We sell split heat pumps for bedrooms and small offices in a 100 V market, and our outdoor unit is settled.
We need the indoor half: a wall air conditioner that hangs near the ceiling and cools or heats one room.

1. Volume is 300,000 a year. Factory cost is to be at most US$70, boards included.
2. It gives at least 2 kW of cooling, and heats as well. It draws at most 40 W itself.
3. It is at most 860 mm wide, 310 mm high and 235 mm deep, and at most 9 kg, so that one fitter can lift it.
4. Hung on the wall, it bears four times its own weight. Its lower edge swings at least 60 mm off the wall while the fitter tightens the pipe nuts.
5. Refrigerant pipes are 6.35 and 9.52 mm with 45 degree flares, on 7/16-20 and 5/8-18 UNF threads, at up to 4.15 MPa.
6. The drain hose fits a 16 mm spigot. The link cable has four 1.5 mm² cores and is 9.5 mm across; a 100 N pull on it must not reach the terminals.
7. Pipes, drain and cable leave at the lower left end, into trunking 60 mm deep from the wall and 50 mm high.
8. Users change the air's height daily, from the infrared remote, over at least 90 degrees. They change its left-right direction a few times a year.
9. Users wash the dust filters every two weeks, without tools. The front opens with under 30 N and stays open by itself.
10. If the remote is lost, the unit can be started by hand. It shows whether it is running.
11. Nothing drips into the room during 4 hours of cooling at 27 °C and 78 % humidity.
12. The maker moulds plastics and builds finned copper coils. Its brazing bay is separate, and no flame is allowed on the assembly line.

## Design

## What the numbers ask for

The unit must pass a room's air through a cold coil, catch the water, and hang from a few points on a wall.

- **Hanging.** At 8 kg the weight is 78 N. With its centre taken at mid-depth, 105 mm out, the top is pulled off the wall by 78 × 105 / 270 = 30 N. The four-times case makes this 120 N, beside 312 N downward.
- **Pressure.** 4.15 MPa acts in every tube, and the thinnest wall decides.
- **Water.** The drain works by gravity, so the pan must lie above the trunking.
- **Cable.** The 100 N pull exceeds the unit's weight and needs its own path into the structure.

## Fitting fan and coil into 235 mm

| Choice | Taken | Alternative | Why it loses |
|---|---|---|---|
| Air mover | one cross-flow fan, 95 × 579 mm | four 200 mm axial fans across 860 mm | four motors against the cost limit |
| Coil | two legs folded by 45 degrees over the fan | one upright slab, 200 mm high | all its air must come down a front gap of under 50 mm |
| More coil | none behind the fan | a third leg at the rear | its water needs a second gutter |
| Left-right air | vanes set by hand | a second motor | cost, for a setting changed a few times a year |
| Fan's far bearing | acetal bush | ball bearing | cost; the pin slides at only 0.44 m/s (π × 6 mm × 1,400 rpm) |

Air enters a grille in the top, passes filters and coil, crosses the fan's blades twice and leaves at the lower front. The upper coil leg faces the grille. The face is 585 × 200 mm, or 0.117 m². The 390 fins give 390 × 2 × 5,330 mm² = 4.2 m². I estimate 180 W/K and about 2.05 kW of sensible cooling, with latent cooling besides.

## Keeping the fan close but free

A cross-flow fan needs tight edges between intake and outlet. The drain pan's tongue stands 3.5 mm from the rotor, the rear guide 3.9 mm, and the duct's ends 3.4 mm.

Blades moulded in one 576 mm length would need 5 mm of draft a side (576 × tan 0.52°) on a 2 mm blade. I therefore use nine bladed pieces at 64 mm pitch and a closing disc, welded together. Neighbouring pieces are turned by half a blade pitch, which staggers their pulses at the tongue.

A bought 12 V brushless motor of 20 W drives the fan directly at 700 to 1,400 rpm. Motor and flap stepper take 21.5 W; with a supply of about 80 % efficiency that is 27 W. Rubber rings carry the motor and the bush.

## Tubes that hold 4.15 MPa

Eight hairpins of 7 mm copper are laced through 7.3 mm collars, then expanded to 7.32 mm, so that every fin grips. The expanded wall is 0.38 mm: 4.15 × 3.47 / 0.38 = 38 MPa, about a fifth of soft copper's strength. Bending thins the hairpins' outer wall to about 0.4 × 11 / 14.5 = 0.30 mm, which governs: 4.15 × 3.35 / 0.30 = 46 MPa, under a quarter. Seven return bends join the hairpins into one path. All brazing and leak testing is finished on the bare coil, in the brazing bay.

## Water, and cold surfaces the pan can't reach

Fins stand on a step of a foam liner in the pan, which also stops air going under them. The liner falls 0.3 degrees, or 3.5 mm over its length, to the left-hand spigot. One spigot serves the cost limit and suits the left exit.

Foam covers the back of the duct, the end plates' flanges and the exposed pipes. The end seals' upper edges slope forward, so water from the plates runs into the pan.

## Hanging and fitting

A 0.8 mm steel plate has two hooks, and legs whose toes carry the underside. A wall screw 8 mm below each hook keeps the plate from peeling away there. The case's rear top edge is cut back 3 mm over 10 mm, or 16.7 degrees, which swings the lower edge out by 270 × sin 16.7° = 78 mm.

The electrical box stands on three screwed legs. A rib behind the deck carries a pull on the cable to the motor's gusset.

## What users touch

The flap turns 110 degrees on a geared stepper, whose gears hold it. A hanger on the pan supports its middle. Twelve vanes share one link and swing 35 degrees each way.

The panel opens 85 degrees. It weighs about 5 N at 80 mm, so its detents must hold 400 N·mm; I estimate 660 to 1,000, depending on friction. Two filters then slide out forwards. A button, a receiver window and a light guide for two lamps sit at the lower right.

## Materials and processes at 300,000 a year

| Pieces | Material | Process | What it asks of the shape |
|---|---|---|---|
| Chassis, frame, drain pan, motor clamp, pipe clamps | HIPS | injection moulding | draft, even walls, slides for side features |
| Panel, flap, button, covers | ABS | injection moulding | thin ribs, hidden gates |
| Electrical box, lid | ABS V0 | injection moulding | straight pull |
| Filters, vanes, link | PP | injection moulding | snaps that spring |
| Window, light guide | PC | injection moulding | flange at the back |
| Fan pieces | SAN | moulded, ultrasonically welded | blades along the pull, locating grooves |
| Bush, flap pin | acetal | moulded; bush reamed | cored bore, split pin |
| Rubber rings | EPDM | pressed | plain rings |
| Liner | polystyrene foam | steam moulded | open, drafted trough |
| Seals, duct and flange foams | closed-cell foam | die cut | flat outlines |
| Fins | aluminium foil | progressive die | collars set the 1.5 mm pitch |
| Hairpins, bends, tails | copper | bent, brazed | lapped sockets |
| Unions, fan hub | brass | turned | thread relief, cone |
| Wall and end plates | galvanised steel | stamped | holes clear of bends |
| Boards | FR4 | etched, soldered | spacing at mains |

Cost puts HIPS in the large pieces and keeps ABS for the panel and flap, which flex or are handled. Motors, switch, thermistors, terminal block, hose, filter mesh, tapes, nuts and screws are bought.

## Order of assembly

1. Weld the fan; add motor, bush and rubber rings.
2. Build, braze and test the coil; add its foam.
3. Stick foam on the chassis; lay in the link and snap in the vanes.
4. Lay in fan and motor; screw on the motor clamp.
5. Fit the coil and clamp its pipes.
6. Fit pan, flap, stepper and hose.
7. Fit the electrical box and main board.
8. Fit the frame with its display, then the box lid through a window in the frame, then filters and panel.

## Check against the brief

| Need | Verdict |
|---|---|
| 1. Cost | not costed; parts, boards and labour must be priced against US$70, and lacing timed for 300,000 a year, before release; HIPS, hand-set vanes, one spigot and the plain bush serve it |
| 2. 2 kW cooling, heating | to be tested; 2.05 kW sensible estimated |
| 2. 40 W | to be tested; about 30 W expected |
| 3. Size, mass | met: 780 × 280 × 211 mm of 860 × 310 × 235, 8.0 kg of 9 |
| 4. Four times its weight | to be tested; about eight estimated, only with both hook screws fitted |
| 4. Swing 60 mm | met: 78 mm |
| 5. Pipes, pressure | threads met; 46 MPa by calculation, burst to be tested |
| 6. Drain, cable | 16 mm spigot and 9.5 mm grip met; 100 N pull to be tested |
| 7. Trunking | met: opening 66 mm deep for 60, at least 52 mm high for 50 |
| 8. Air direction | the flap turns 110 degrees from shut, by motor, but only the last 63 lie between level and down; the air's own range to be tested, and flap or outlet reshaped if it is under 90, unless the buyer counts flap travel; left-right by hand |
| 9. Filters, front | no tools, met; opening force (12 to 20 N estimated) and holding to be tested |
| 10. Hand start, display | button and light guide provided; the boards' circuits, with lamps and infrared receiver, are still to be designed |
| 11. No drips | to be tested |
| 12. No flame on the line | met |

Still open, for need 11:

- The duct's cheeks are bare. I estimate 86 g/m² of mist in the humid test, where about 100 would run. If the test shows runs, the cheeks need foam, which isn't in the model yet.
- Water on the sloping coil leg reaches the pan only while the fins' hydrophilic film works. Its ageing must be tested; if it fails, the leg must stand steeper.
- A 0.3 degree fall needs a level wall plate; the fitting instructions must say so, or the liner must fall more.

Trade-offs I accept:
- Even blade spacing may leave a tone at 35 × 1,400 / 60 = 817 Hz.
- The motor comes out only after the coil, and the electrical box only after its board.
- Lacing hairpins through 390 fins is slow, and the foam on the coil's right flange ends only 0.5 mm from the motor clamp.

design.py (build123d, millimetres) builds the pieces and their assembly, and ends with product, the parts list, where each made piece names the folder of its shop programs. Its other words: bodies: what moves as one, the first standing still; joins: how the copies of a body hold; joints: a tree, each at 0 in the pose drawn; after: joints that move first; holds_by: the pair that keeps a setting, or hand, or load; stops: copies that meet at the end of a range; loops: pins that close a linkage; cables: drawn only; order: each copy with the way it comes from, and how far; show: about six seconds of the product at work; stands: false if it is held, hung or bolted down; mounted: what a wall, door or bench holds; comes_out: pulls right out; limbs: a latch, tab or flap that bends as part of its piece; yearly: how many are made in a year; spec: the ratings, loads, sizes and flows of such a product. Part 1 of 2:

FILE: design.py
"""Indoor unit of a split room air conditioner. The wall is at y = 0; side outlines are (y, z), front outlines (x, z)."""

import math
from functools import cache

from build123d import *
from build123d.topology import SkipClean


DRAFT, WALL = 0.6, 2.5
PILOT, SMALL_PILOT, CLEAR, BOSS_D, BOSS_H = 2.8, 2.3, 4, 7, 11.5  # for tapping screws 3.5 and 2.9

# Case
WIDTH, CASE_WALL, EDGE_R = 780, 3, 3
HEIGHT = 280  # at the wall
CURVE_R, CURVE_Y, BELLY, LEAN = 102, -105, 2.7, 1  # round lower front; slopes of underside and front
CURVE_Z = CURVE_R / math.cos(math.radians(BELLY)) - CURVE_Y * math.tan(math.radians(BELLY))
BROW_Z, CROWN_Y, BROW_R = 244, -159, 10
OUTLET_X, OUTLET_Y, OUTLET_Z = 340, -114, 76.5
RECESS_Y, RECESS_Z, RECESS_SLOT = -199, 110, (207, 225, 100, 105)
FIELD, RECEIVER, WINDOW_FLANGE = (344, 383, 35, 74), (346, 380, 38.5, 51.5), 1.2
FIELD_DEPTH, BUTTON, BUTTON_D, LAMPS, LAMP_D = 0.4, (370.5, 59), 6.5, [(352, 68), (352, 57)], 2
COVER_X, COVER_W, COVER_Y, COVER_T, COVER_CORNER, COVER_GAP = (-345, 322), 62, (-51, -5), 1.2, 9, 0.15
KNOCK_OUT = (-302, -70)  # corner of the groove round the left cover
PIPE_PORT = (-66, 8, 62)
TOP_RELIEF, LAP_L, LAP_T = 3, 8, 2  # room to swing the hung unit out; the lip that laps over the outlet's floor
FRAME_SCREWS, FRAME_SEAT_Y = [(x, 122) for x in (-250, 0, 250)], -203.5
SERVICE_WINDOWS, COIL_WINDOW_Z = [(290, 381, 115, 238), (358, 381, 105, 120)], (140, 228)
GRILLE_Y, GRILLE_SLOT, GRILLE_BAR, GRILLE_COUNT = -88, (93, 8), (6, 4), (6, 10)
CLIP_X, CLIP_Y, CLIP_W = (-320, -100, 100, 320), -18, 12

# Front panel
PANEL_T, PANEL_GAP, PANEL_Z, PANEL_Y = 3, 0.5, 95, -164
HINGE, HINGE_X, HINGE_D, HINGE_MOUTH, ARM_T, PANEL_OPEN = (-156, 270), 382.5, 6, 5.6, 4.2, 85
FINGER_L, FINGER_R, FINGER_ANGLE, DETENT_X = 30, 3.5, -61.8, 381  # stop and detent of the open panel
CATCH_X, CATCH_Z, CATCH_W = 150, 103, 10

# Flap and vanes
FLAP_X, FLAP_T, FLAP_FROM, FLAP_TO, FLAP_OPEN = 336.5, 2.2, 18.5, 68, 110
PIVOT_ANGLE, PIVOT_R, PIVOT_D, SHAFT_FLATS = 52, 86, 5, 3
STEPPER_X, STEPPER_D, STEPPER_L, STEPPER_OFFSET, STEPPER_EARS, STEPPER_SHAFT = 346.5, 35, 22, 10, 42, 10  # 35BYJ46
VANES, VANE_PITCH = 12, 47
VANE_AT, VANE_CRANK, VANE_SWING, VANE_PIN, CRANK_PIN = 37, 18, 35, 4, 3

# Chassis
MID_X, DUCT_W, CHASSIS_X, CHASSIS_TOP = -28.5, 587, 383, HEIGHT - CASE_WALL - 0.5
DECK_Y, DECK_Z, BACK_Y, SHELF_Z = -102, 214, -0.9, 243
LIP, FLOOR_ANGLE, FLOOR_L, SCROLL_R, GUIDE_END, GUIDE_TOP = (-111, 11.7), 33, 58, 72, (-89, 227), (-82, 234)
HOOK_X, HOOK_W, HOOK_Z, HOOK_TIP, HOOK_PLAY = 230, 40, 270, 6, 1.4
HOOK_SCREW_Z, HOOK_WINDOW_H = 262, 20  # a wall screw close under each hook; its head lies in the chassis' window
GUSSET_X, GUSSET_Z, MOTOR_GUSSET_X = [MID_X + k * HOOK_X + j * (HOOK_W / 2 + 7) for k in (-1, 1) for j in (-1, 1)], 150, 297
BOX_RIB_Z, BOX_RIB_T, BOX_RIB_H, BOX_RIB_KNEE = 184, 2.6, 35, 340
FOOT_X, FOOT_HOLE, DIMPLE, DIMPLE_D, DIMPLE_H = 270, 7.5, (-10, 72), 3, 3
PLATE_Z, TONGUE_X, TONGUE_W, TONGUE_L, SHEET, BEND_R = 58, FOOT_X + 2, 22, 19, 0.8, 0.8
LEG_X, LEG_W, TOE_Z, TOE_L = (MID_X - 140, MID_X + 140), 50, 3.6, 7.5  # legs of the wall plate, whose toes carry the underside
PIPE_CLAMPS, PIPE_CLAMP_W, PIPE_CLAMP_T, PIPE_GRIP = [(50, 62), (210, 62)], 16, 3, 1.3

# Foam
FOAM_T, FOAM_FROM, FOAM_BAND, SEAL_W, PAN_SEAL_Z = 5, -44, (22, 60), 10, 84
GUTTER, FOAM_LAP, HEAD_NOTCH, TIP_NOTCH = (-110, 170), 2, 8, 5  # knee of the end seals' upper edge; foam on the end plates' flanges
LINER_TOP, LINER_FLOOR, LINER_FALL = 92, 69, 0.3  # the floor falls so many degrees to the drain

# Fan
FAN, FAN_D, FAN_X, SEGMENTS, SEGMENT_L, RING_T, RING_BORE, GROOVE = (-90, 125), 95, -318, 9, 64, 3, 66, 1
BLADES, BLADE_T, BLADE_IN, BLADE_OUT, BLADE_SWEEP = 35, 2, 35.5, 45.8, 7.5
HUB_D, HUB_L, HUB_SEAT_D, HUB_SEAT_L, SET_SCREW_AT, SHAFT_D = 18, 14, 13, 10, 8, 8
STUB_D, STUB_L, STUB_SEAT, BUSH_D, BUSH_BORE, BEARING_R, BEARING_X = 6, 30, 13, 12, 6.05, 12, (-338, -326)
MOTOR_X, MOTOR_D, MOTOR_L, MOTOR_BOSS_D, MOUNT_R, MOUNT_L = 288, 88, 45, 26, 20, 11
HUB_X = FAN_X + SEGMENTS * SEGMENT_L + RING_T
CLAMP_SCREWS = [(MOTOR_X + MOTOR_L / 2, FAN[1] + k * 56) for k in (-1, 1)]

# Coil
KNEE, LEG, FOLD, COIL_T = (-165, 176), 100, 45, 30
FIN_T, FIN_PITCH, FINS, FIN_BLOCKS = 0.15, 1.5, 39, 10
TUBE_D, TUBE_WALL, TUBE_SPAN, TUBE_STEP, TUBES_A_LEG = 7, 0.4, 22, 12, 8
FIN_HOLE, EXPANDED_D = 7.3, 7.32  # the tubes are laced in loose, then a mandrel expands them
RETURN_D, RETURN_WALL, RETURN_LEG, SOCKET_L, TUBE_STUB = 6.35, 0.5, 13, 8, 6
COIL_L = FINS * FIN_PITCH * FIN_BLOCKS
COIL_X = (MID_X - COIL_L / 2, MID_X + COIL_L / 2)
HAIRPIN_X = (COIL_X[0] - SHEET - 3, COIL_X[1] + SHEET + TUBE_STUB)
LEFT_FLANGE, RIGHT_FLANGE = (33, 106, 208), (17, 150, 208)  # width, from z, to z
LEFT_SCREWS, RIGHT_SCREWS, EARTH, EARTH_HOLE = [(-346, 150), (-346, 196)], [(275, 158), (275, 200)], (-122, 180), 4.3
SHEET_PILOT, COLLAR_H = 2.7, 0.9
CHASE_Y, RISER_X, POCKET_Z, POCKET_L = -18, 296, 120, 22
# Flare unions: SAE 45 degree, 7/16-20 UNF for 6.35 tube and 5/8-18 UNF for 9.52 tube
LIQUID = dict(d=6.35, wall=0.7, r=13, thread=11.11, pitch=1.27, length=13, bore=4.8, af=14, nut=17, line=6.35, end=(-90, CHASE_Y, 22))
GAS = dict(d=9.52, wall=1, r=20, thread=15.88, pitch=1.411, length=16, bore=7, af=17, nut=22, line=9.52, end=(-20, CHASE_Y, 46))
UNION_HEX_L, RELIEF_L, TAIL_FOAM, BEND_FOAM = 14, 3, 5, 4

# Drain pan
PAN_X, PAN_Y, PAN_Z, PAN_RIM, TAB_W = 343.5, -192, 62, 97, 76
PAN_SCREWS = [(k * 354, 88) for k in (-1, 1)]
TONGUE_RIDGE, TONGUE_TIP = (-131, 93), (-116, 80)
SPIGOT_D, SPIGOT_BORE, SPIGOT_L, CUFF_L = 16, 12, 14, 30  # spigot and end cuff for 16 mm drain hose
ELBOW_D, ELBOW_R, HOSE_D, HOSE_BORE, HOSE_R = 20, 12, 26, 15.4, 50
HOSE_CORNER, HOSE_END = (-370.5, -45, 28), (-120, -45, 23)
SPIGOT = (-182, PAN_Z + WALL + SPIGOT_BORE / 2)

# Filters
FILTER_W, FILTER_L, FILTER_T, FILTER_BAR, FILTER_PITCH, FILTER_AT = 292, 160, 2.5, 5, 299, (-167, 269.5)
FILTER_PLAY, FILTER_HEAD, GRIP_W, GRIP_L, GRIP_SLOPE = 1.5, 18, 40, 19, 37
LATCH_W, LATCH_Y, LATCH_T, LATCH_SLIT, BARB_H = 14, (4.5, 19), 1.3, 1.2, 2
MESH_T, MESH_PITCH = 0.3, 10  # the woven mesh is drawn coarse

# Electrics
BOX, BOX_Y, BOX_WALL = (303, 378, 117, 236), (-192, -142), 2
BOX_LEGS, LID_SCREWS = [(328, 198), (364, 140), (368, 181)], [(299, 150), (299, 200), (368, 113)]
ROOM_SENSOR, ROOM_SENSOR_Y = (235, 226), -175  # in the intake air, between filter and fins
BOARD_T, BOARD_HOLE, BOARD, BOARD_AT, BOARD_Y = 1.6, 3.2, (68, 88), (340.5, 164), -150
BOARD_HOLES = [(-30, -40), (30, 40), (-30, 40), (30, -40)]
MAINS_SOCKET, MAINS_PITCH, DISPLAY_SOCKET = (-18, 38), 7.62, (-5, 17)
SOCKETS = {"fan": (15, -38), "flap": (-3, -38), "display": (-22, -38), "coil": (-30, -27), "room": (-30, -20)}
TERMINAL_AT, TERMINAL_EARS, POLE_PITCH, GROMMET_AT, GROMMET_D, CORD_D = (332, 222), 42, 8.25, (365.5, 220), 16, 9.5
LEAD_NOTCH_Z, EARTH_NOTCH_Z, WASHER_T = 128, 212, 0.5
DISPLAY, DISPLAY_AT, DISPLAY_Y, DISPLAY_SCREWS = (37, 46), (364.5, 69), -176, [(361, 72), (378, 72)]
SWITCH_H, STEM_D, STEM_L, BUTTON_TRAVEL, BUTTON_COLLAR, GUIDE_Y = 3.5, 3.5, 11.5, 0.25, 8.7, -186.2
PROBE_D, PROBE_L, POCKET_BORE, POCKET_WALL, SENSOR_HOLE = 6, 22, 7, 0.5, 9

CUT, KEEP = Mode.SUBTRACT, Mode.INTERSECT


def front(y):
    return Plane.XZ.offset(-y)


def side(x):
    return Plane.YZ.offset(x)


def level(z):
    return Plane.XY.offset(z)


def polar(origin, length, angle):
    return origin[0] + length * math.cos(math.radians(angle)), origin[1] + length * math.sin(math.radians(angle))


def on_curve(angle, r=CURVE_R):
    """A point of the round lower front, so many degrees below its foremost line."""
    return polar((CURVE_Y, CURVE_Z), r, 180 + angle)


def poly(*points):
    return Face(Wire.make_polygon(points))


def rect(u0, u1, v0, v1, grow=0):
    u0, u1, v0, v1 = min(u0, u1) - grow, max(u0, u1) + grow, v0 - grow, v1 + grow
    return poly((u0, v0), (u1, v0), (u1, v1), (u0, v1))


def disc(centre, d):
    return Face(Wire.make_circle(d / 2, Plane(centre)))


def drafted(plane, outline, depth, draft=DRAFT):
    """The outline extruded from the plane, to either side, narrowing as it goes."""
    face = outline if outline.normal_at().Z > 0 else -outline
    solid = Solid.extrude_taper(face, (0, 0, abs(depth)), draft) if draft else Solid.extrude(face, (0, 0, abs(depth)))
    return plane * (solid if depth > 0 else solid.mirror(Plane.XY))


def across(outline, x0, x1, y=None, depth=0):
    """A side outline extruded from x0 to x1; with y, its ends lean in from there over depth."""
    if y is None:
        return drafted(side(x0), outline, x1 - x0, 0)
    return drafted(side(min(x0, x1) - 5), outline, abs(x1 - x0) + 10, 0) & drafted(front(y), rect(x0, x1, -80, 380), depth)


def pad(plane, outline, depth, mode=Mode.ADD, draft=DRAFT):
    add(drafted(plane, outline, depth, draft), mode=mode)


def bore(plane, centres, d, depth):
    add([drafted(plane, disc(c, d), depth, 0) for c in centres], mode=CUT)


PIVOT = on_curve(PIVOT_ANGLE, PIVOT_R)
STEPPER_AT = on_curve(PIVOT_ANGLE, PIVOT_R - STEPPER_OFFSET)
STEPPER_SCREWS = [polar(STEPPER_AT, STEPPER_EARS / 2, PIVOT_ANGLE + a) for a in (-90, 90)]
VANE_PIVOT = polar(LIP, VANE_AT, FLOOR_ANGLE)
VANE_X = [MID_X + (k - (VANES - 1) / 2) * VANE_PITCH for k in range(VANES)]
SCROLL = polar(polar(LIP, FLOOR_L, FLOOR_ANGLE), SCROLL_R, FLOOR_ANGLE + 90)
GUIDE_L = math.sqrt(math.dist(SCROLL, GUIDE_END) ** 2 - SCROLL_R**2)
SCROLL_SWEEP = math.degrees(math.atan2(GUIDE_END[1] - SCROLL[1], GUIDE_END[0] - SCROLL[0]) - math.atan2(GUIDE_L, SCROLL_R)) + 90 - FLOOR_ANGLE
LAPS = [(LAP_T, (-OUTLET_X, OUTLET_X)), (LAP_L, (MID_X - DUCT_W / 2 + 2, MID_X + DUCT_W / 2 - 2))]  # longer between the duct's cheeks
FILTER_X = [MID_X + k * FILTER_PITCH / 2 for k in (-1, 1)]


def over_floor(along, up):
    """A point above the outlet's floor, so far along it from the lip."""
    return polar(polar(LIP, along, FLOOR_ANGLE), up, FLOOR_ANGLE + 90)


def at_hinge(*points):
    return [(HINGE[0] + y, HINGE[1] + z) for y, z in points]


@cache
def case_outline(grow=0):
    foot, chest, behind = on_curve(90 - BELLY), on_curve(-LEAN), 20
    brow = (chest[0] + (BROW_Z - chest[1]) * math.tan(math.radians(LEAN)), BROW_Z)
    crown, top = [(y, HEIGHT + y * math.tan(math.radians(DRAFT))) for y in (CROWN_Y, behind)]
    with BuildSketch() as outline:
        with BuildLine():
            ThreePointArc(foot, on_curve(45), chest)
            Polyline(chest, brow, crown, top, (behind, -behind * math.tan(math.radians(BELLY))), foot)
        make_face()
        fillet([v for v in outline.vertices() if v.Y > BROW_Z - 1 and v.X < 0], BROW_R)
        if grow:
            offset(amount=grow)
    return outline.face()


@cache
def frame_body(inset=0):
    """The frame's outside, or with an inset its room."""
    with BuildPart() as body:
        add(across(case_outline(-inset), inset - WIDTH / 2, WIDTH / 2 - inset, inset, 230))
        if not inset:
            fillet([e for e in body.edges() if abs(e.center().X) > OUTLET_X and e.center().Y < -1], EDGE_R)
        pad(front(-215), rect(-OUTLET_X - 1, OUTLET_X + 1, OUTLET_Z - 5, RECESS_Z, inset), -215 - RECESS_Y - inset, CUT)
        for at in FRAME_SCREWS:
            pad(front(-215), disc(at, 11 + 2 * inset), -215 - FRAME_SEAT_Y - inset, CUT)
    return body.part


def hinge_slots():
    """Stepped slots for the panel's arms, through which the mould reaches the pins."""
    return [drafted(front(-215), rect(k * (HINGE_X - 5), k * (HINGE_X + 3.2), z, HEIGHT + 5), -215 - y) for k in (-1, 1) for y, z in at_hinge((0, -9.5), (9, 4))]


def top_relief():
    return across(poly((0, HOOK_Z), (0, HEIGHT + 1), (-1.1 * TOP_RELIEF, HEIGHT + 1)), -WIDTH, WIDTH)


def nail_notches(depth):
    """At the cut corners of an underside cover."""
    x, y = (COVER_W - COVER_CORNER) / 2, COVER_Y[0] + COVER_CORNER / 2
    return [Pos(k * x, y) * Rot(0, 0, k * 45) * rect(-3.5, 3.5, -COVER_GAP, depth) for k in (-1, 1)]


def pipe_port():
    return drafted(front(1), rect(-WIDTH / 2 - 5, -WIDTH / 2 + 8, *PIPE_PORT[1:]), 1 - PIPE_PORT[0])


def underside(x):
    return Pos(x, 0, 0) * Rot(-BELLY, 0, 0)


def cover_outline(grow=0):
    x, y0, y1 = COVER_W / 2 + grow, COVER_Y[0] - grow, COVER_Y[1] + grow
    return poly((-x, y1), (-x, y0 + COVER_CORNER), (COVER_CORNER - x, y0), (x - COVER_CORNER, y0), (x, y0 + COVER_CORNER), (x, y1))


def make_frame():
    with BuildPart() as frame:
        add(frame_body())
        add(frame_body(CASE_WALL), mode=CUT)
        pad(front(-215), rect(-OUTLET_X - 1, OUTLET_X + 1, -5, OUTLET_Z), -215 - OUTLET_Y, CUT)
        add([pipe_port(), top_relief()], mode=CUT)
        pad(front(RECESS_Y), rect(*RECESS_SLOT), -5, CUT)
        # the underside laps over the chassis' lip in front; behind, forked ribs ride on the wall plate's toes
        y, nose = LIP[0] - 0.4, (OUTLET_Y, over_floor(-2.2, LAP_T + 0.2)[1])
        for length, ends in LAPS:
            add(across(poly((OUTLET_Y, 7), nose, over_floor(length, LAP_T + 0.2), over_floor(length, 0.2), (y, LIP[1]), (y, 7)), *ends))
        z = TOE_Z + SHEET + 0.3
        fork = across(poly((0, 0), (0, z + 2.2), (-5, z), (-TOE_L - 1, z - 0.1), (-TOE_L - 1, 0)), -WIDTH, WIDTH)
        for x in (leg + k * LEG_W / 3 for leg in LEG_X for k in (-1, 1)):
            add((drafted(front(LIP[0]), rect(x - 2.1, x + 2.1, 0, 8.2), LIP[0] + 2) & across(case_outline(-1), -WIDTH, WIDTH)) - fork)
        # display field, with holes for receiver window, button and lamps
        add(drafted(front(-215), rect(*FIELD), -50) - across(disc((CURVE_Y, CURVE_Z), 2 * (CURVE_R - FIELD_DEPTH)), 0, WIDTH), mode=CUT)
        for outline in rect(*RECEIVER, 0.6), disc(BUTTON, BUTTON_D + 1.3), *(disc(at, LAMP_D + 0.6) for at in LAMPS):
            pad(front(-215), outline, -45, CUT)
        for at in DISPLAY_SCREWS:
            add(drafted(front(-205), disc(at, 6.6), -205 - DISPLAY_Y) & across(case_outline(-1), 0, WIDTH))
        bore(front(DISPLAY_Y), DISPLAY_SCREWS, SMALL_PILOT, 19)
        # seats of the underside covers, and the knock-out groove
        for x in COVER_X:
            pad(Plane(underside(x)).offset(-1), cover_outline(COVER_GAP), 1 + COVER_T, CUT, 0)
            pad(Plane(underside(x)), rect(-COVER_W / 2 - COVER_GAP, COVER_W / 2 + COVER_GAP, COVER_Y[0] + COVER_CORNER + 1, COVER_Y[1] - 3), CASE_WALL + 1, CUT, 0)
            for notch in nail_notches(3):
                pad(Plane(underside(x)), notch, CASE_WALL + 1, CUT, 0)
        with BuildSketch(Plane(underside(0))):
            with BuildLine():
                (x, y), corner = KNOCK_OUT, COVER_CORNER
                FilletPolyline((6 - WIDTH / 2, y), (x - corner, y), (x, y + corner), (x, COVER_Y[1]), radius=3)
                offset(amount=0.5)
            make_face()
        extrude(amount=0.5, both=True, mode=CUT)
        # intake grille, clip windows and filter rails
        with Locations(level(HEIGHT + 1)), Locations((MID_X, GRILLE_Y)), GridLocations(*(s + b for s, b in zip(GRILLE_SLOT, GRILLE_BAR)), *GRILLE_COUNT):
            pad(Plane.XY, rect(-GRILLE_SLOT[0] / 2, GRILLE_SLOT[0] / 2, -GRILLE_SLOT[1] / 2, GRILLE_SLOT[1] / 2), -7, CUT)
        for x in CLIP_X:
            pad(level(HEIGHT + 1), rect(x - CLIP_W / 2, x + CLIP_W / 2, CLIP_Y - 7, CLIP_Y, 0.3), -6, CUT)
        z = FILTER_AT[1]
        for k, x in zip((-1, 1), FILTER_X):
            half = FILTER_W / 2 + FILTER_PLAY
            pad(front(FILTER_AT[0] - 15), rect(x - half, x + half, z + 0.1, z + FILTER_T + 1, 0.4), -25, CUT)
            # windows for a finger behind the filter's grip, to the coil and for the panel's catches
            pad(front(-215), rect(x - GRIP_W / 2, x + GRIP_W / 2, BROW_Z + 9, z - 3, 5), -55, CUT)
            pad(front(-215), rect(x - FILTER_W / 2 + 8, x + FILTER_W / 2 - 8, *COIL_WINDOW_Z), -20, CUT)
            pad(front(RECESS_Y), rect(k * (CATCH_X - CATCH_W / 2 - 1), k * (CATCH_X + CATCH_W / 2 + 1), CATCH_Z - 0.2, CATCH_Z + 5.5), -5, CUT)
        for x in MID_X - FILTER_PITCH, MID_X, MID_X + FILTER_PITCH:
            for outline in rect(x - 1.7, x + 1.7, z - 3, HEIGHT), rect(x - 10, x + 10, z - 3.4, z):
                add(drafted(front(FILTER_AT[0] - 10), outline, -105) & across(case_outline(-1), -WIDTH, WIDTH))
        for window in SERVICE_WINDOWS:
            pad(front(-215), rect(*window), -20, CUT)
        bore(front(-215), FRAME_SCREWS, CLEAR, -20)
        # hinge pins, and ledges on which the open panel's fingers rest: steep above, with a long ramp behind
        add(hinge_slots(), mode=CUT)
        (y, z), wall = polar(HINGE, FINGER_L, FINGER_ANGLE - PANEL_OPEN), HINGE_X + 3.5
        z -= FINGER_R + 2
        for k in -1, 1:
            pad(side(k * wall), disc(HINGE, HINGE_D), -k * 5.2, draft=0)
            ledge = drafted(front(y - 15), poly((k * wall, z + 2.9), (k * DETENT_X, z), (k * DETENT_X, z - 1.2), (k * wall, z - 1.4)), -30, 0)
            ramp = drafted(level(z - 5), poly((k * wall, y + 13), (k * DETENT_X, y + 2), (k * DETENT_X, y - 15), (k * wall, y - 15)), 10, 0)
            add(ledge & ramp & across(case_outline(-1), -WIDTH, WIDTH))
    return frame.part

def make_panel():
    with BuildPart() as panel:
        add(across(case_outline(PANEL_GAP + PANEL_T), -WIDTH / 2, WIDTH / 2, 0, 230))
        fillet([e for e in panel.edges() if abs(e.center().X) > OUTLET_X and e.center().Y < -1], 2)
        add(across(case_outline(PANEL_GAP), -WIDTH, WIDTH), mode=CUT)
        add(across(rect(-230, PANEL_Y, PANEL_Z, HEIGHT + 5), -WIDTH, WIDTH), mode=KEEP)
        # hinge arm with a snap-on eye; its finger springs over the frame's ledge and stops under the brow
        with BuildSketch(mode=Mode.PRIVATE) as arm:
            add(poly(*at_hinge((-2, 6), (-10, 5.5), (-27.5, -7.5), (-12, -8), (-3, -14), (7, -20), (3, 0))))
            with Locations(HINGE):
                Circle(7)
            with Locations(polar(HINGE, FINGER_L / 2, FINGER_ANGLE)):
                SlotCenterToCenter(FINGER_L, 2 * FINGER_R, rotation=FINGER_ANGLE)
            add([disc(HINGE, HINGE_D + 0.4), poly(*(polar(HINGE, HINGE_MOUTH / 2, a) for a in (90, -90)), *(polar(HINGE, 10, a) for a in (-19, 19)))], mode=CUT)
        y, z = RECESS_Y + CASE_WALL + 0.2, CATCH_Z
        catch = poly((-209, z + 1.4), (y + 6, z + 1.15), (y + 6, z + 0.4), (y + 1.2, z - 1), (y + 0.7, z - 1), (y, z), (-205, z), (-206, z - 0.9), (-209, z - 1))
        for k in -1, 1:
            add(across(arm.face(), k * (HINGE_X - ARM_T / 2), k * (HINGE_X + ARM_T / 2), -200, -70))
            add(across(catch, k * (CATCH_X - CATCH_W / 2), k * (CATCH_X + CATCH_W / 2), -210, -25))  # sprung catch
    return panel.part


def make_cover():
    with BuildPart() as cover:
        pad(Plane.XY, cover_outline(), COVER_T, draft=0)
        for notch in nail_notches(1):
            pad(Plane.XY, notch, COVER_T, CUT, 0)
        for k in -1, 1:  # snap hooks with backs at 45 degrees; the plate bows to let them pass
            x, z = COVER_W / 2, CASE_WALL - 0.1
            hook = [(x - 1.2, COVER_T), (x, COVER_T), (x, z), (x + 0.5, z + 0.5), (x + 0.5, z + 0.9), (x - 0.3, z + 2.5), (x - 1.1, z + 2.5)]
            pad(front(sum(COVER_Y) / 2 + 7), poly(*((k * u, v) for u, v in hook)), 8, draft=0)
    return cover.part


def band(r0, r1):
    """What lies between two radii of the round lower front."""
    return across(disc((CURVE_Y, CURVE_Z), 2 * r1), 0, WIDTH) - across(disc((CURVE_Y, CURVE_Z), 2 * r0), 0, WIDTH)


def make_receiver_window():
    inner = CURVE_R - CASE_WALL
    with BuildPart() as window:
        add(drafted(front(-170), rect(*RECEIVER, 0.1), 30) & band(inner - 0.5, CURVE_R - FIELD_DEPTH))
        add(drafted(front(-165), rect(*RECEIVER, 2), 30) & band(inner - WINDOW_FLANGE, inner))
    return window.part


def make_button():
    stem = front(DISPLAY_Y - SWITCH_H - 2)
    with BuildPart() as button:
        pad(stem, disc(BUTTON, BUTTON_D + 0.2), 20)
        add(band(50, CURVE_R + FIELD_DEPTH), mode=KEEP)
        pad(stem, disc(BUTTON, BUTTON_COLLAR), 6.3)  # captive behind the frame
        bore(stem, [BUTTON], STEM_D - 0.04, STEM_L - 2)
    return button.part


def make_light_guide():
    (x, top), (_, bottom) = LAMPS
    inner = CURVE_R - CASE_WALL
    with BuildPart() as guide:
        add(drafted(front(GUIDE_Y), rect(x, x, bottom, top, 2.4), 15) & band(inner - WINDOW_FLANGE, inner))
        for at in LAMPS:
            y = CURVE_Y - math.sqrt((inner - WINDOW_FLANGE / 2) ** 2 - (CURVE_Z - at[1]) ** 2)
            for depth in 8, y - GUIDE_Y:
                pad(front(y), disc(at, LAMP_D), depth)
        add(band(50, CURVE_R - FIELD_DEPTH), mode=KEEP)
    return guide.part


def flap_outline(r0, r1):
    with BuildSketch() as skin:
        with BuildLine():
            for r in r0, r1:
                ThreePointArc(*(on_curve(a, r) for a in (FLAP_FROM, 45, FLAP_TO)))
            for a in FLAP_FROM, FLAP_TO:
                Line(on_curve(a, r0), on_curve(a, r1))
        make_face()
    return skin.face()


def make_flap():
    with BuildPart() as flap:
        add(across(flap_outline(CURVE_R - FLAP_T, CURVE_R), -FLAP_X, FLAP_X))
        split(bisect_by=level(on_curve(FLAP_FROM)[1]), keep=Keep.BOTTOM)
        # lugs: round hole at the left, keyed socket at the right, fork in the middle
        with BuildSketch(mode=Mode.PRIVATE) as lug:
            add(poly(on_curve(35, CURVE_R - 1), polar(PIVOT, 5, 100), polar(PIVOT, 5, -20), on_curve(62, CURVE_R - 1), on_curve(48, CURVE_R - 1)))
            add(disc(PIVOT, 10.4))
        for k, hub in (-1, 2.4), (1, 3.7):
            add(across(lug.face(), k * (FLAP_X - 3), k * (FLAP_X + 3), -190, -50) & across(lug.face(), -FLAP_X, FLAP_X))
            pad(side(k * FLAP_X), disc(PIVOT, 9), k * hub)
        bore(side(-PAN_X), [PIVOT], PIVOT_D + 0.3, PAN_X - FLAP_X + 1.8)
        pad(side(PAN_X), (disc(PIVOT, PIVOT_D - 0.03) & rect(-200, 0, PIVOT[1] - SHAFT_FLATS / 2 + 0.015, PIVOT[1] + SHAFT_FLATS / 2 - 0.015)).face(), FLAP_X - PAN_X - 1.5, CUT, 0)
        add(across(lug.face(), MID_X + 2, MID_X + 5, -190, -50))
        bore(side(MID_X), [PIVOT], 4.5, 6)
        add(across(poly((PIVOT[0], PIVOT[1] - 2.25), polar(PIVOT, 12, -12), polar(PIVOT, 12, 12), (PIVOT[0], PIVOT[1] + 2.25)), MID_X, MID_X + 6), mode=CUT)
    return flap.part


def make_pivot_pin():
    with BuildPart() as pin:
        with BuildSketch(Plane.XZ):
            r, grip = PIVOT_D / 2, 6.8
            Polygon((0, -1.5), (4.5, -1.5), (4.5, 0), (r, 0), (r, grip), (r + 0.4, grip), (r + 0.4, grip + 0.3), (r, grip + 1.4), (r, 11.7), (2, 12.2), (0, 12.2), align=None)
        revolve(axis=Axis.Z)
        # split, so that its barb snaps in behind the pan's wall
        for outline in rect(-4, 4, -0.9, 0.9), rect(r, 4, -4, 4), rect(-4, -r, -4, 4):
            pad(level(1), outline, 12, CUT, 0)
    return pin.part


def trough(x0, x1, r, wall):
    """A round-bottomed seat on the fan's axis, open to the front."""
    r += wall
    with BuildSketch() as seat:
        with BuildLine():
            ends = [polar(FAN, r, k * (90 - DRAFT)) for k in (-1, 1)]
            ThreePointArc(ends[0], polar(FAN, r, 0), ends[1])
            Polyline(ends[0], polar(ends[0], 20, 180 + DRAFT), polar(ends[1], 20, 180 - DRAFT), ends[1])
        make_face()
    return across(seat.face(), x0 - wall, x1 + wall, DECK_Y - 10, -100)


@cache
def chassis_room(wall=0):
    """All that lies in front of the chassis, or with a wall in front of its back."""
    start, knee, nose = over_floor(-20, 0), over_floor(FLOOR_L, 0), polar(SCROLL, SCROLL_R, FLOOR_ANGLE - 90 + SCROLL_SWEEP)
    heel = polar(LIP, (DECK_Y - LIP[0]) / math.cos(math.radians(FLOOR_ANGLE)), FLOOR_ANGLE)
    top = [GUIDE_TOP, (BACK_Y - WALL, SHELF_Z), (BACK_Y - WALL, 340), (-170, 340), (-170, -60), (start[0], -60), start]
    with BuildSketch() as guide:
        with BuildLine():
            RadiusArc(knee, nose, -SCROLL_R)
            Polyline(nose, GUIDE_END, *top, knee)
        make_face()
        if wall:
            offset(amount=wall, kind=Kind.INTERSECTION)
    with BuildSketch() as deck:
        add(poly(heel, (DECK_Y, DECK_Z), *top))
        if wall:
            offset(amount=wall, kind=Kind.INTERSECTION)
    half = DUCT_W / 2 + wall + 0.8
    with BuildPart() as room:
        add(across(deck.face(), -WIDTH, WIDTH))
        add(across(guide.face(), MID_X - half, MID_X + half, -180, -200))
        add(trough(BEARING_X[1] - 2, FAN_X, 5, wall))
        add(trough(BEARING_X[0] - 0.3, BEARING_X[1] + 0.3, BEARING_R, wall))
        add(trough(HUB_X, MOTOR_X, HUB_D / 2 + 3, wall))
        add(trough(MOTOR_X - MOUNT_L - 0.7, MOTOR_X + MOTOR_L + MOUNT_L + 0.7, MOUNT_R, wall))
        add(trough(MOTOR_X - 2, MOTOR_X + MOTOR_L + 2, MOTOR_D / 2 + 3, wall))
    return room.part


DECK_SCREWS = LEFT_SCREWS + CLAMP_SCREWS + PAN_SCREWS + BOX_LEGS
PIPE_CLAMP_Y = CHASE_Y + GAS["d"] / 2 + TAIL_FOAM - PIPE_GRIP


def make_chassis(drilled=True):
    top, x = CHASSIS_TOP, CHASSIS_X + 1
    with BuildPart() as chassis:
        add(chassis_room(WALL))
        # outline, with a notch at the left for the hose and one at the right for the pipes
        pad(front(0), rect(-x, x, 0, top), -LIP[0], KEEP)
        for outline in rect(-400, -OUTLET_X, -10, 25), rect(OUTLET_X, 400, -10, 25), rect(-400, HOSE_CORNER[0] + 15, -10, 68), rect(343, 400, 190, 300):
            pad(front(-130), outline, -135, CUT)
        for x in MID_X - FOOT_X, MID_X + FOOT_X:  # springy feet
            pad(front(-45), rect(x - 1.4, x + 1.4, DIMPLE[1] - TONGUE_W / 2, DIMPLE[1] + TONGUE_W / 2), -45 - BACK_Y)
        # gussets carry the duct and the motor's seat from the hooks
        gusset = poly((DECK_Y, GUSSET_Z), (-52, GUSSET_Z), (BACK_Y, SHELF_Z - 20), (BACK_Y, SHELF_Z), (DECK_Y, SHELF_Z))
        for x in *GUSSET_X, MOTOR_GUSSET_X:
            add(across(gusset, x - 1.7, x + 1.7, DECK_Y, DECK_Y))
        # a rib behind the electrical box takes a pull on the cord to the motor's gusset
        rib = poly((MOTOR_GUSSET_X, DECK_Y), (CHASSIS_X, DECK_Y), (BOX_RIB_KNEE, DECK_Y + BOX_RIB_H), (MOTOR_GUSSET_X, DECK_Y + BOX_RIB_H))
        add(drafted(level(BOX_RIB_Z - 5), rib, 10, 0) & drafted(front(DECK_Y), rect(0, WIDTH, BOX_RIB_Z, BOX_RIB_Z, BOX_RIB_T / 2), -BOX_RIB_H))
        for x, z in PIPE_CLAMPS:
            pad(front(-48), disc((x, z), BOSS_D + 0.8), -48 - PIPE_CLAMP_Y)
            add(across(poly((-45, z + 2), (PIPE_CLAMP_Y - 1, z + 2), (PIPE_CLAMP_Y - 1, z + 4), (-35, z + 20), (-45, z + 20)), x - 1.2, x + 1.2, -45, -40))
        for at in DECK_SCREWS:
            pad(front(DECK_Y + 1), disc(at, BOSS_D), -BOSS_H)
        add(chassis_room(), mode=CUT)
        bore(front(DECK_Y), DECK_SCREWS, PILOT, -1 - BOSS_H)
        bore(front(DECK_Y), RIGHT_SCREWS, CLEAR, -WALL)
        bore(front(PIPE_CLAMP_Y), PIPE_CLAMPS, PILOT, 22)
        y = FILTER_AT[0] + FILTER_L + 0.2  # buttresses of the hook rail, which also stop the filters
        for x in GUSSET_X:
            add(across(poly((-2, SHELF_Z - 1), (-2, top - 2), (y, top - 2.5), (y, FILTER_AT[1] - 5), (-40, SHELF_Z - 5)), x - 1.2, x + 1.2, 0, 45))
        bore(side(MID_X - FOOT_X - 2), [DIMPLE], FOOT_HOLE, 2 * FOOT_X + 4)
        for k in -1, 1:
            pad(front(-6), rect(MID_X + k * HOOK_X - HOOK_W / 2 - 3, MID_X + k * HOOK_X + HOOK_W / 2 + 3, HOOK_Z - HOOK_WINDOW_H, HOOK_Z), -6, CUT, 0)
            cheek = MID_X + k * (DUCT_W / 2 + 0.2)
            add(across(poly((DECK_Y + 1, LIP[1] + 6), (DECK_Y + 1, 75), (LIP[0] + 3, 74), (LIP[0] + 3, LIP[1] + 1.5)), cheek, cheek + k * 2.2, DECK_Y + 1, 20))
        clip = poly((BACK_Y - 1, top - 2.3), (CLIP_Y - 6, top - 1.9), (CLIP_Y - 6, top - 0.8), (CLIP_Y - 1, top + 1.1), (CLIP_Y, top + 1.1), (CLIP_Y, top + 0.2), (BACK_Y - 1, top - 0.1))
        for x in CLIP_X:
            add(across(clip, x - CLIP_W / 2, x + CLIP_W / 2, 0, 30))
        if drilled:
            bore(Plane(on_floor(0)).offset(1), [(x, 0) for x in VANE_X], VANE_PIN, -WALL - 2)
    return chassis.part


FOAM_R = SCROLL_R + WALL + FOAM_T / 2
FOAM_ARC = FOAM_R * math.radians(SCROLL_SWEEP)
FOAM_X, FOAM_TO = (MID_X - DUCT_W / 2, MID_X + DUCT_W / 2), FOAM_ARC + GUIDE_L - 4
# cut-outs: x, width, and from and to along the sheet
FOAM_SLOTS = [(x, 12, VANE_AT - FLOOR_L - 6, VANE_AT - FLOOR_L + 6) for x in VANE_X]
FOAM_SLOTS += [(x, 10, *FOAM_BAND) for x in (MID_X - FOOT_X, MID_X + FOOT_X, *(x for x, _ in PIPE_CLAMPS))]
FOAM_SLOTS += [(x, 6, FOAM_ARC + 10, FOAM_TO + 1) for x in GUSSET_X]


def on_foam(along, out):
    """A point of the foam behind the scroll: along its middle from where the floor curves up, and out toward the wall."""
    arc = min(max(along, 0), FOAM_ARC)
    angle = FLOOR_ANGLE - 90 + math.degrees(arc / FOAM_R)
    return polar(polar(SCROLL, FOAM_R + out, angle), along - arc, angle + 90)


def make_scroll_foam():
    """Keeps the room's air off the back of the cold duct."""
    stations, t = [FOAM_FROM, 0, *FOAM_BAND, FOAM_ARC, FOAM_TO], FOAM_T / 2
    with SkipClean(), BuildPart() as foam:
        with BuildLine(side(FOAM_X[0])) as section:
            for out in -t, t:
                at = [on_foam(along, out) for along in stations]
                Line(at[:2])
                for a, b in zip(at[1:-2], at[2:-1]):
                    RadiusArc(a, b, -FOAM_R - out)
                Line(at[-2:])
            for along in FOAM_FROM, FOAM_TO:
                Line(on_foam(along, -t), on_foam(along, t))
        extrude(Face(section.wire()), DUCT_W, dir=(1, 0, 0), clean=False)
        add([across(poly(on_foam(a, -7), on_foam(b, -7), on_foam(b, 7), on_foam(a, 7)), x - w / 2, x + w / 2) for x, w, a, b in FOAM_SLOTS], clean=False, mode=CUT)
    return foam.part


def make_pipe_clamp():
    """A hook that squeezes the foam of both pipe tails."""
    gas, liquid = [line["d"] / 2 + TAIL_FOAM - PIPE_GRIP + PIPE_CLAMP_T / 2 for line in (GAS, LIQUID)]
    screw, high, low = PIPE_CLAMPS[0][1], GAS["end"][2], LIQUID["end"][2]
    half = [(gas, high - 5), (liquid, high - 13), (liquid, low - liquid)]
    with BuildPart() as clamp:
        with BuildSketch(Plane.YZ):
            with BuildLine():
                FilletPolyline((CHASE_Y + gas, screw + 6), *((CHASE_Y + y, z) for y, z in half), *((CHASE_Y - y, z) for y, z in half[::-1]), (CHASE_Y - gas, high + 8), radius=8)
            trace(line_width=PIPE_CLAMP_T)
        extrude(amount=PIPE_CLAMP_W / 2, both=True, taper=DRAFT)
        bore(front(PIPE_CLAMP_Y), [(0, screw)], CLEAR, -PIPE_CLAMP_T)
    return clamp.part


def on_floor(x):
    """At the vanes' pivots, with z square to the outlet's floor."""
    return Pos(x, *VANE_PIVOT) * Rot(FLOOR_ANGLE, 0, 0)


def make_vane():
    with BuildPart() as vane:
        with BuildSketch(Plane.YZ) as blade:
            Polygon((-28, 2.6), (18, 2.6), (18, 26), (4, 40), (-28, 40), align=None)
            fillet(blade.vertices().filter_by(lambda v: v.Y > 10), 6)
        extrude(amount=0.75, both=True)
        with BuildSketch(Plane.XZ):  # split pivot: it springs against its hole, with a barb under the floor
            r = VANE_PIN / 2 + 0.12
            Polygon((0, 3.2), (3.2, 2.6), (3.2, 0), (r, 0), (r, -WALL - 0.1), (r + 0.35, -WALL - 0.3), (1.4, -WALL - 2.5), (0, -WALL - 2.5), align=None)
        revolve(axis=Axis.Z)
        pad(level(2), rect(-4, 4, -0.65, 0.65), -8, CUT, 0)
        for k in -1, 1:  # flats, so that the shut halves pass the hole
            pad(Plane.XY, rect(k * 1.2, k * 4, -4, 4), -8, CUT, 0)
        pad(level(0.3), disc((0, -VANE_CRANK), CRANK_PIN), 4, draft=0)
    return vane.part


def make_vane_link():
    length = DUCT_W - 2 * VANE_CRANK * math.sin(math.radians(VANE_SWING)) - 0.2  # its ends stop at the chassis' cheeks
    with BuildPart() as link:
        with BuildSketch():
            SlotOverall(length, 8)
            with GridLocations(VANE_PITCH, 0, VANES, 1):
                Circle(CRANK_PIN / 2 + 0.1, mode=CUT)
        extrude(amount=2.2)
        pad(level(2.2), rect(VANE_PITCH - 6, VANE_PITCH + 6, -1.2, 1.2), 10)  # finger tab
    return link.part


def pan_rooms():
    """The trough above the pan's floor and the outlet below it."""
    x, sump, (y, z) = PAN_X - 3, (-174, PAN_Z), TONGUE_RIDGE
    above = poly((PAN_Y + WALL - 0.3, 140), (PAN_Y + WALL + 0.5, PAN_Z + WALL), (sump[0], PAN_Z + WALL), (y - 3, 74), (y - 1.6, z), TONGUE_RIDGE, TONGUE_TIP, (-90, TONGUE_TIP[1]), (-90, 140))
    below = poly((-210, PAN_Z), sump, (y - 0.6, 72), (y + 0.7, z - 4), (TONGUE_TIP[0] - 1.6, TONGUE_TIP[1] - 2), TONGUE_TIP, (-90, TONGUE_TIP[1]), (-90, 0), (-210, 0))
    return [across(outline, -WIDTH, WIDTH) & drafted(level(z), rect(-x - 0.8, x + 0.8, -220, -80), PAN_Z - z + math.copysign(50, PAN_Z - z)) for outline, z in ((above, 145), (below, -5))]

def make_pan():
    edge = on_curve(FLAP_TO, CURVE_R - FLAP_T)
    stop = polar(PIVOT, math.dist(edge, PIVOT), math.degrees(math.atan2(edge[1] - PIVOT[1], edge[0] - PIVOT[0])) + FLAP_OPEN)
    with BuildPart() as pan:
        with BuildSketch(Plane.YZ):
            with BuildLine():
                arc = [on_curve(a, CURVE_R - CASE_WALL - 1.5) for a in (34, 55, 80)]
                ThreePointArc(*arc)
                Polyline(arc[0], (PAN_Y, PAN_Z), (PAN_Y, PAN_RIM), (DECK_Y, PAN_RIM), (DECK_Y, arc[2][1] + 2), arc[2])
            make_face()
        extrude(amount=PAN_X, both=True)
        for x, z in FRAME_SCREWS:
            pad(level(PAN_RIM), rect(x - TAB_W / 2, x + TAB_W / 2, PAN_Y - 1, PAN_Y + 4), z - PAN_RIM + 6)
        add([*pan_rooms(), across(rect(PAN_Y - 5, PAN_Y, 0, 140), -WIDTH, WIDTH)], mode=CUT)
        for at in FRAME_SCREWS:
            pad(front(PAN_Y), disc(at, BOSS_D), PAN_Y - FRAME_SEAT_Y - CASE_WALL)
        bore(front(-205), FRAME_SCREWS, PILOT, -20)
        for k in -1, 1:  # stops of the shut flap
            add(drafted(front(PAN_Y), rect(k * 300, k * 303, PAN_Z, PAN_Z + 8), 8) & across(disc((CURVE_Y, CURVE_Z), 2 * (CURVE_R - FLAP_T)), -WIDTH, WIDTH))
        for x, z in PAN_SCREWS:
            add(drafted(side(math.copysign(PAN_X, x)), rect(DECK_Y - WALL - 0.1, DECK_Y + 2, z - 8.5, z + 8.5), math.copysign(17, x)) & across(rect(-120, DECK_Y, 0, 140), -WIDTH, WIDTH))
        bore(front(DECK_Y), PAN_SCREWS, CLEAR, 4)
        # left end: drain spigot and seat of the flap's pin
        pad(side(-PAN_X), disc(SPIGOT, SPIGOT_D + 0.2), -SPIGOT_L)
        pad(side(-PAN_X - SPIGOT_L), disc(SPIGOT, SPIGOT_BORE + 0.2), SPIGOT_L + 3.2, CUT)
        pad(side(-PAN_X), disc(PIVOT, 10), -4)
        bore(side(-PAN_X - 4), [PIVOT], PIVOT_D + 0.1, 7)
        # right end: posts for the stepper
        for at in STEPPER_SCREWS:
            pad(side(PAN_X), disc(at, 6.4), STEPPER_X - PAN_X)
        bore(side(STEPPER_X), STEPPER_SCREWS, SMALL_PILOT, -6)
        bore(side(PAN_X), [PIVOT], PIVOT_D + 1, -4)
        # hanger with the flap's middle pin; its rear edge stops the open flap
        hanger = poly((PIVOT[0] - 7, PAN_Z + 3), polar(PIVOT, 5, 190), polar(PIVOT, 5, 250), polar(PIVOT, 5, 320), stop, (stop[0] + 4, 72), (stop[0], 71))
        add(across(hanger, MID_X - 3, MID_X + 3) & drafted(level(75), rect(MID_X - 1.5, MID_X + 1.5, -180, -120), -50))
        pad(side(MID_X), disc(PIVOT, 4), 6, draft=0)
    return pan.part


def liner_room():
    """The liner's trough, whose step is the seat of the fins, so that no air passes under them; the sump; room for the lowest hairpin."""
    (y, z), ahead, ridge = coil_outline()[5], PAN_Y + WALL + FOAM_T, TONGUE_RIDGE[0] - 2 - FOAM_T
    walls = poly((ahead - 0.6, LINER_TOP + 5), (ahead, PAN_Z), (y - 21, PAN_Z), (y - 21, LINER_FLOOR), (y - 10, z), (y + 1, z), (ridge - 1, z + 3), (ridge + 1, LINER_TOP + 5))
    fall = Pos(-PAN_X, 0, LINER_FLOOR) * Rot(0, -LINER_FALL, 0) * drafted(Plane.XY, rect(0, WIDTH, -220, -80), 50, 0)
    with BuildPart() as room:
        add(across(walls, -WIDTH, WIDTH) & fall & drafted(level(LINER_TOP + 5), rect(7 - PAN_X, PAN_X - 7, -220, -80), -40, 2))
        pad(level(LINER_TOP), rect(-PAN_X, 20 - PAN_X, PAN_Y, SPIGOT[0] + 7), PAN_Z - LINER_TOP, draft=1)
        pad(level(LINER_TOP), rect(-PAN_X, 10 - PAN_X, PAN_Y, y + 1), z + 3 - LINER_TOP, draft=1)
    return room.part


def make_pan_liner():
    with BuildPart() as liner:
        add(pan_rooms()[0] & across(rect(PAN_Y, TONGUE_RIDGE[0], PAN_Z, LINER_TOP), -WIDTH, WIDTH))
        add(liner_room(), mode=CUT)
    return liner.part


def end_seal_outline():
    """It closes the corner between an end plate, the liner, the tongue and the deck; its upper edge leads the plate's condensate forward into the pan."""
    (y, z), (ridge, top), (tip, low) = coil_outline()[5], TONGUE_RIDGE, TONGUE_TIP
    gutter = [(DECK_Y, DECK_Z), (GUTTER[0], DECK_Z + GUTTER[0] - DECK_Y), GUTTER, (y, GUTTER[1] + y - GUTTER[0])]
    return [(y, z), (ridge - 8, z + 3), (ridge - 6, top - 2), (ridge, top - 1), (tip, low - 0.5), (DECK_Y, low), *gutter]


def make_end_seal():
    with BuildPart() as seal:
        pad(Plane.YZ, poly(*end_seal_outline()), FOAM_T, draft=0)
    return seal.part


def flange_foam(way, flange, screws, notch):
    """Keeps the room's air off an end plate's cold flange, which the pan doesn't reach; notched round the screws."""
    (width, z0, z1), face = flange, front(DECK_Y - SHEET)
    x0, x1 = sorted(COIL_X[way > 0] + way * out for out in (SHEET + FOAM_T, width + FOAM_LAP))
    with BuildPart() as foam:
        pad(face, rect(x0, x1, z0, z1), FOAM_T, draft=0)
        for x, z in screws:
            pad(face, rect(x0, x, z, z, notch / 2), FOAM_T, CUT, 0)
    return foam.part


def make_left_flange_foam():
    return flange_foam(-1, LEFT_FLANGE, LEFT_SCREWS, HEAD_NOTCH)


def make_right_flange_foam():
    return flange_foam(1, RIGHT_FLANGE, RIGHT_SCREWS, TIP_NOTCH)


def fan_ring(closed):
    """A ring or disc whose groove takes the blade tips of the segment before it."""
    with BuildPart() as ring:
        pad(Plane.XY, disc((0, 0), FAN_D), RING_T, draft=0)
        with BuildSketch():
            Circle(BLADE_OUT + 0.4)
            Circle(BLADE_IN + 0.3, mode=CUT)
        extrude(amount=GROOVE, mode=CUT)
        if not closed:
            bore(Plane.XY, [(0, 0)], RING_BORE, RING_T)
    return ring.part


@cache
def blades():
    with BuildSketch() as blade:
        with BuildLine():
            camber = TangentArc((BLADE_IN, 0), polar((0, 0), BLADE_OUT, -BLADE_SWEEP), tangent=(1, 0), mode=Mode.PRIVATE)
            back, belly = [ThreePointArc(*(camber @ u + (camber % u).rotate(Axis.Z, a) * BLADE_T / 2 for u in (0, 0.5, 1))) for a in (-90, 90)]
            for u in 0, 1:
                Line(back @ u, belly @ u)
        make_face()
    one = drafted(level(RING_T), blade.face(), SEGMENT_L - RING_T + GROOVE, 0.52)
    return [Rot(0, 0, 360 * k / BLADES) * one for k in range(BLADES)]


def make_fan_segment():
    with BuildPart() as segment:
        add(fan_ring(False))
        add(blades())
    return segment.part


def make_fan_end():
    with BuildPart() as end:
        pad(Plane.XY, disc((0, 0), FAN_D), RING_T, draft=0)
        add(blades())
        pad(level(RING_T), disc((0, 0), STUB_D + 6), STUB_SEAT)
        bore(Plane.XY, [(0, 0)], STUB_D, STUB_SEAT)
    return end.part


def make_fan_disc():
    with BuildPart() as plate:
        add(fan_ring(True))
        pad(Plane.XY, disc((0, 0), HUB_SEAT_D + 6), RING_T - HUB_SEAT_L)
        bore(level(RING_T), [(0, 0)], HUB_SEAT_D, -HUB_SEAT_L)
    return plate.part


def make_hub():
    with BuildPart() as hub:
        with BuildSketch(Plane.XZ):
            Polygon((SHAFT_D / 2, -HUB_SEAT_L), (HUB_SEAT_D / 2, -HUB_SEAT_L), (HUB_SEAT_D / 2, 0), (HUB_D / 2, 0), (HUB_D / 2, HUB_L), (SHAFT_D / 2, HUB_L), align=None)
        revolve(axis=Axis.Z)
        bore(Plane.XZ, [(0, SET_SCREW_AT)], 4, HUB_D)  # M4
    return hub.part


def ring(outer, inner, length):
    with BuildPart() as part:
        with BuildSketch():
            Circle(outer / 2)
            Circle(inner / 2, mode=CUT)
        extrude(amount=length)
    return part.part


def make_motor_mount():
    return ring(2 * MOUNT_R + 1, MOTOR_BOSS_D - 0.4, MOUNT_L)


def make_bearing_mount():
    return ring(2 * BEARING_R + 1, BUSH_D - 0.4, BEARING_X[1] - BEARING_X[0])


def make_bush(reamed=True):
    length = BEARING_X[1] - BEARING_X[0]
    with BuildPart() as bush:
        pad(level(length), disc((0, 0), BUSH_D), -length)
        pad(level(length), disc((0, 0), STUB_D - 0.2), -length, CUT)
        if reamed:
            bore(level(length), [(0, 0)], BUSH_BORE, -length)
    return bush.part


def clamp_room(wall=0):
    with BuildPart() as room:
        add(across(disc(FAN, MOTOR_D + 6 + 2 * wall), MOTOR_X - 2 - wall, MOTOR_X + MOTOR_L + 2 + wall, FAN[0], 60))
        add(across(disc(FAN, 2 * (MOUNT_R + wall)), MOTOR_X - MOUNT_L + (wall or -5) / 2, MOTOR_X + MOTOR_L + MOUNT_L - (wall or -5) / 2, FAN[0], 60))
    return room.part


def make_motor_clamp():
    x = MOTOR_X + MOTOR_L / 2
    with BuildPart() as clamp:
        add(clamp_room(WALL))
        split(bisect_by=front(DECK_Y))
        pad(front(DECK_Y), rect(x - 20, x + 20, CLAMP_SCREWS[0][1] - 6, CLAMP_SCREWS[1][1] + 6), WALL)
        add(clamp_room(), mode=CUT)
        bore(front(DECK_Y), CLAMP_SCREWS, CLEAR, WALL)
        for k in -1, 0, 1:  # vents
            pad(front(-145), rect(x + 13 * k - 3.5, x + 13 * k + 3.5, FAN[1] - 22, FAN[1] + 22), -20, CUT)
    return clamp.part


def on_coil(along, out):
    """A point of the coil's section: along its middle line from the knee, and out toward the intake."""
    angle = 90 - FOLD * (along > 0)
    return polar(polar(KNEE, along, angle), out, angle + 90) if along else polar(KNEE, out / math.cos(math.radians(FOLD / 2)), 180 - FOLD / 2)


def coil_outline(leg=LEG, t=COIL_T):
    return [on_coil(along, t / 2) for along in (-leg, 0, leg)] + [on_coil(along, -t / 2) for along in (leg, 0, -leg)]


ROW = math.sqrt(TUBE_SPAN**2 - TUBE_STEP**2) / 2
FIRST_TUBE = math.sqrt((TUBE_SPAN / 2 / math.cos(math.radians(FOLD / 2))) ** 2 - ROW**2)
TUBES = [on_coil(math.copysign(FIRST_TUBE + (abs(k + 0.5) - 0.5) * TUBE_STEP, k + 0.5), ROW if k % 2 else -ROW) for k in range(-TUBES_A_LEG, TUBES_A_LEG)]
FLANGE_Y = DECK_Y - SHEET - BEND_R
PLATE_OUTLINE = [*coil_outline()[:4], (FLANGE_Y, DECK_Z + 2), (FLANGE_Y, PAN_RIM + 7), (KNEE[0] + COIL_T / 2, PAN_RIM - 7), coil_outline()[5]]  # the lower edge drains into the pan
LIQUID["path"] = [(HAIRPIN_X[1] - SOCKET_L, *TUBES[0]), (RISER_X, *TUBES[0]), (RISER_X, TUBES[0][0], 188), (RISER_X + 10, -112, 229), (373, -112, 229), (373, CHASE_Y, 229), (373, *LIQUID["end"][1:]), LIQUID["end"]]
GAS["path"] = [(HAIRPIN_X[1] - TUBE_STUB + 0.5, *TUBES[-1]), (355, *TUBES[-1]), (355, CHASE_Y, TUBES[-1][1]), (355, *GAS["end"][1:]), GAS["end"]]


def make_fin_block():
    """Each fin has a collar round every tube, which carries the heat and sets the pitch."""
    with BuildPart() as fins:
        pad(Plane.XY, poly(*coil_outline()), FINS * FIN_PITCH, draft=0)
        gap = Face(poly(*coil_outline(LEG + 1, COIL_T + 2)).wire(), [disc(at, FIN_HOLE + 2 * FIN_T).wire() for at in TUBES])
        with Locations(*[(0, 0, k * FIN_PITCH) for k in range(FINS)]):
            pad(level(FIN_T), gap, FIN_PITCH - FIN_T, CUT, 0)
        bore(Plane.XY, TUBES, FIN_HOLE, FINS * FIN_PITCH)
    return fins.part


def strip(*points):
    """The section of bent sheet along its middle line."""
    with BuildSketch() as section:
        with BuildLine():
            FilletPolyline(*points, radius=BEND_R + SHEET / 2)
        trace(line_width=SHEET)
    return section.face()


def end_plate(way, flange):
    x, (width, z0, z1) = COIL_X[way > 0], flange
    with BuildPart() as plate:
        pad(side(x), poly(*PLATE_OUTLINE), way * SHEET, draft=0)
        pad(level(z0), strip((x + way * SHEET / 2, FLANGE_Y - 2), (x + way * SHEET / 2, DECK_Y - SHEET / 2), (x + way * width, DECK_Y - SHEET / 2)), z1 - z0, draft=0)
        bore(side(x), TUBES, FIN_HOLE, way * SHEET)
    return plate.part


def make_left_plate():
    with BuildPart() as plate:
        add(end_plate(-1, LEFT_FLANGE))
        bore(front(DECK_Y), LEFT_SCREWS, CLEAR, SHEET)
    return plate.part
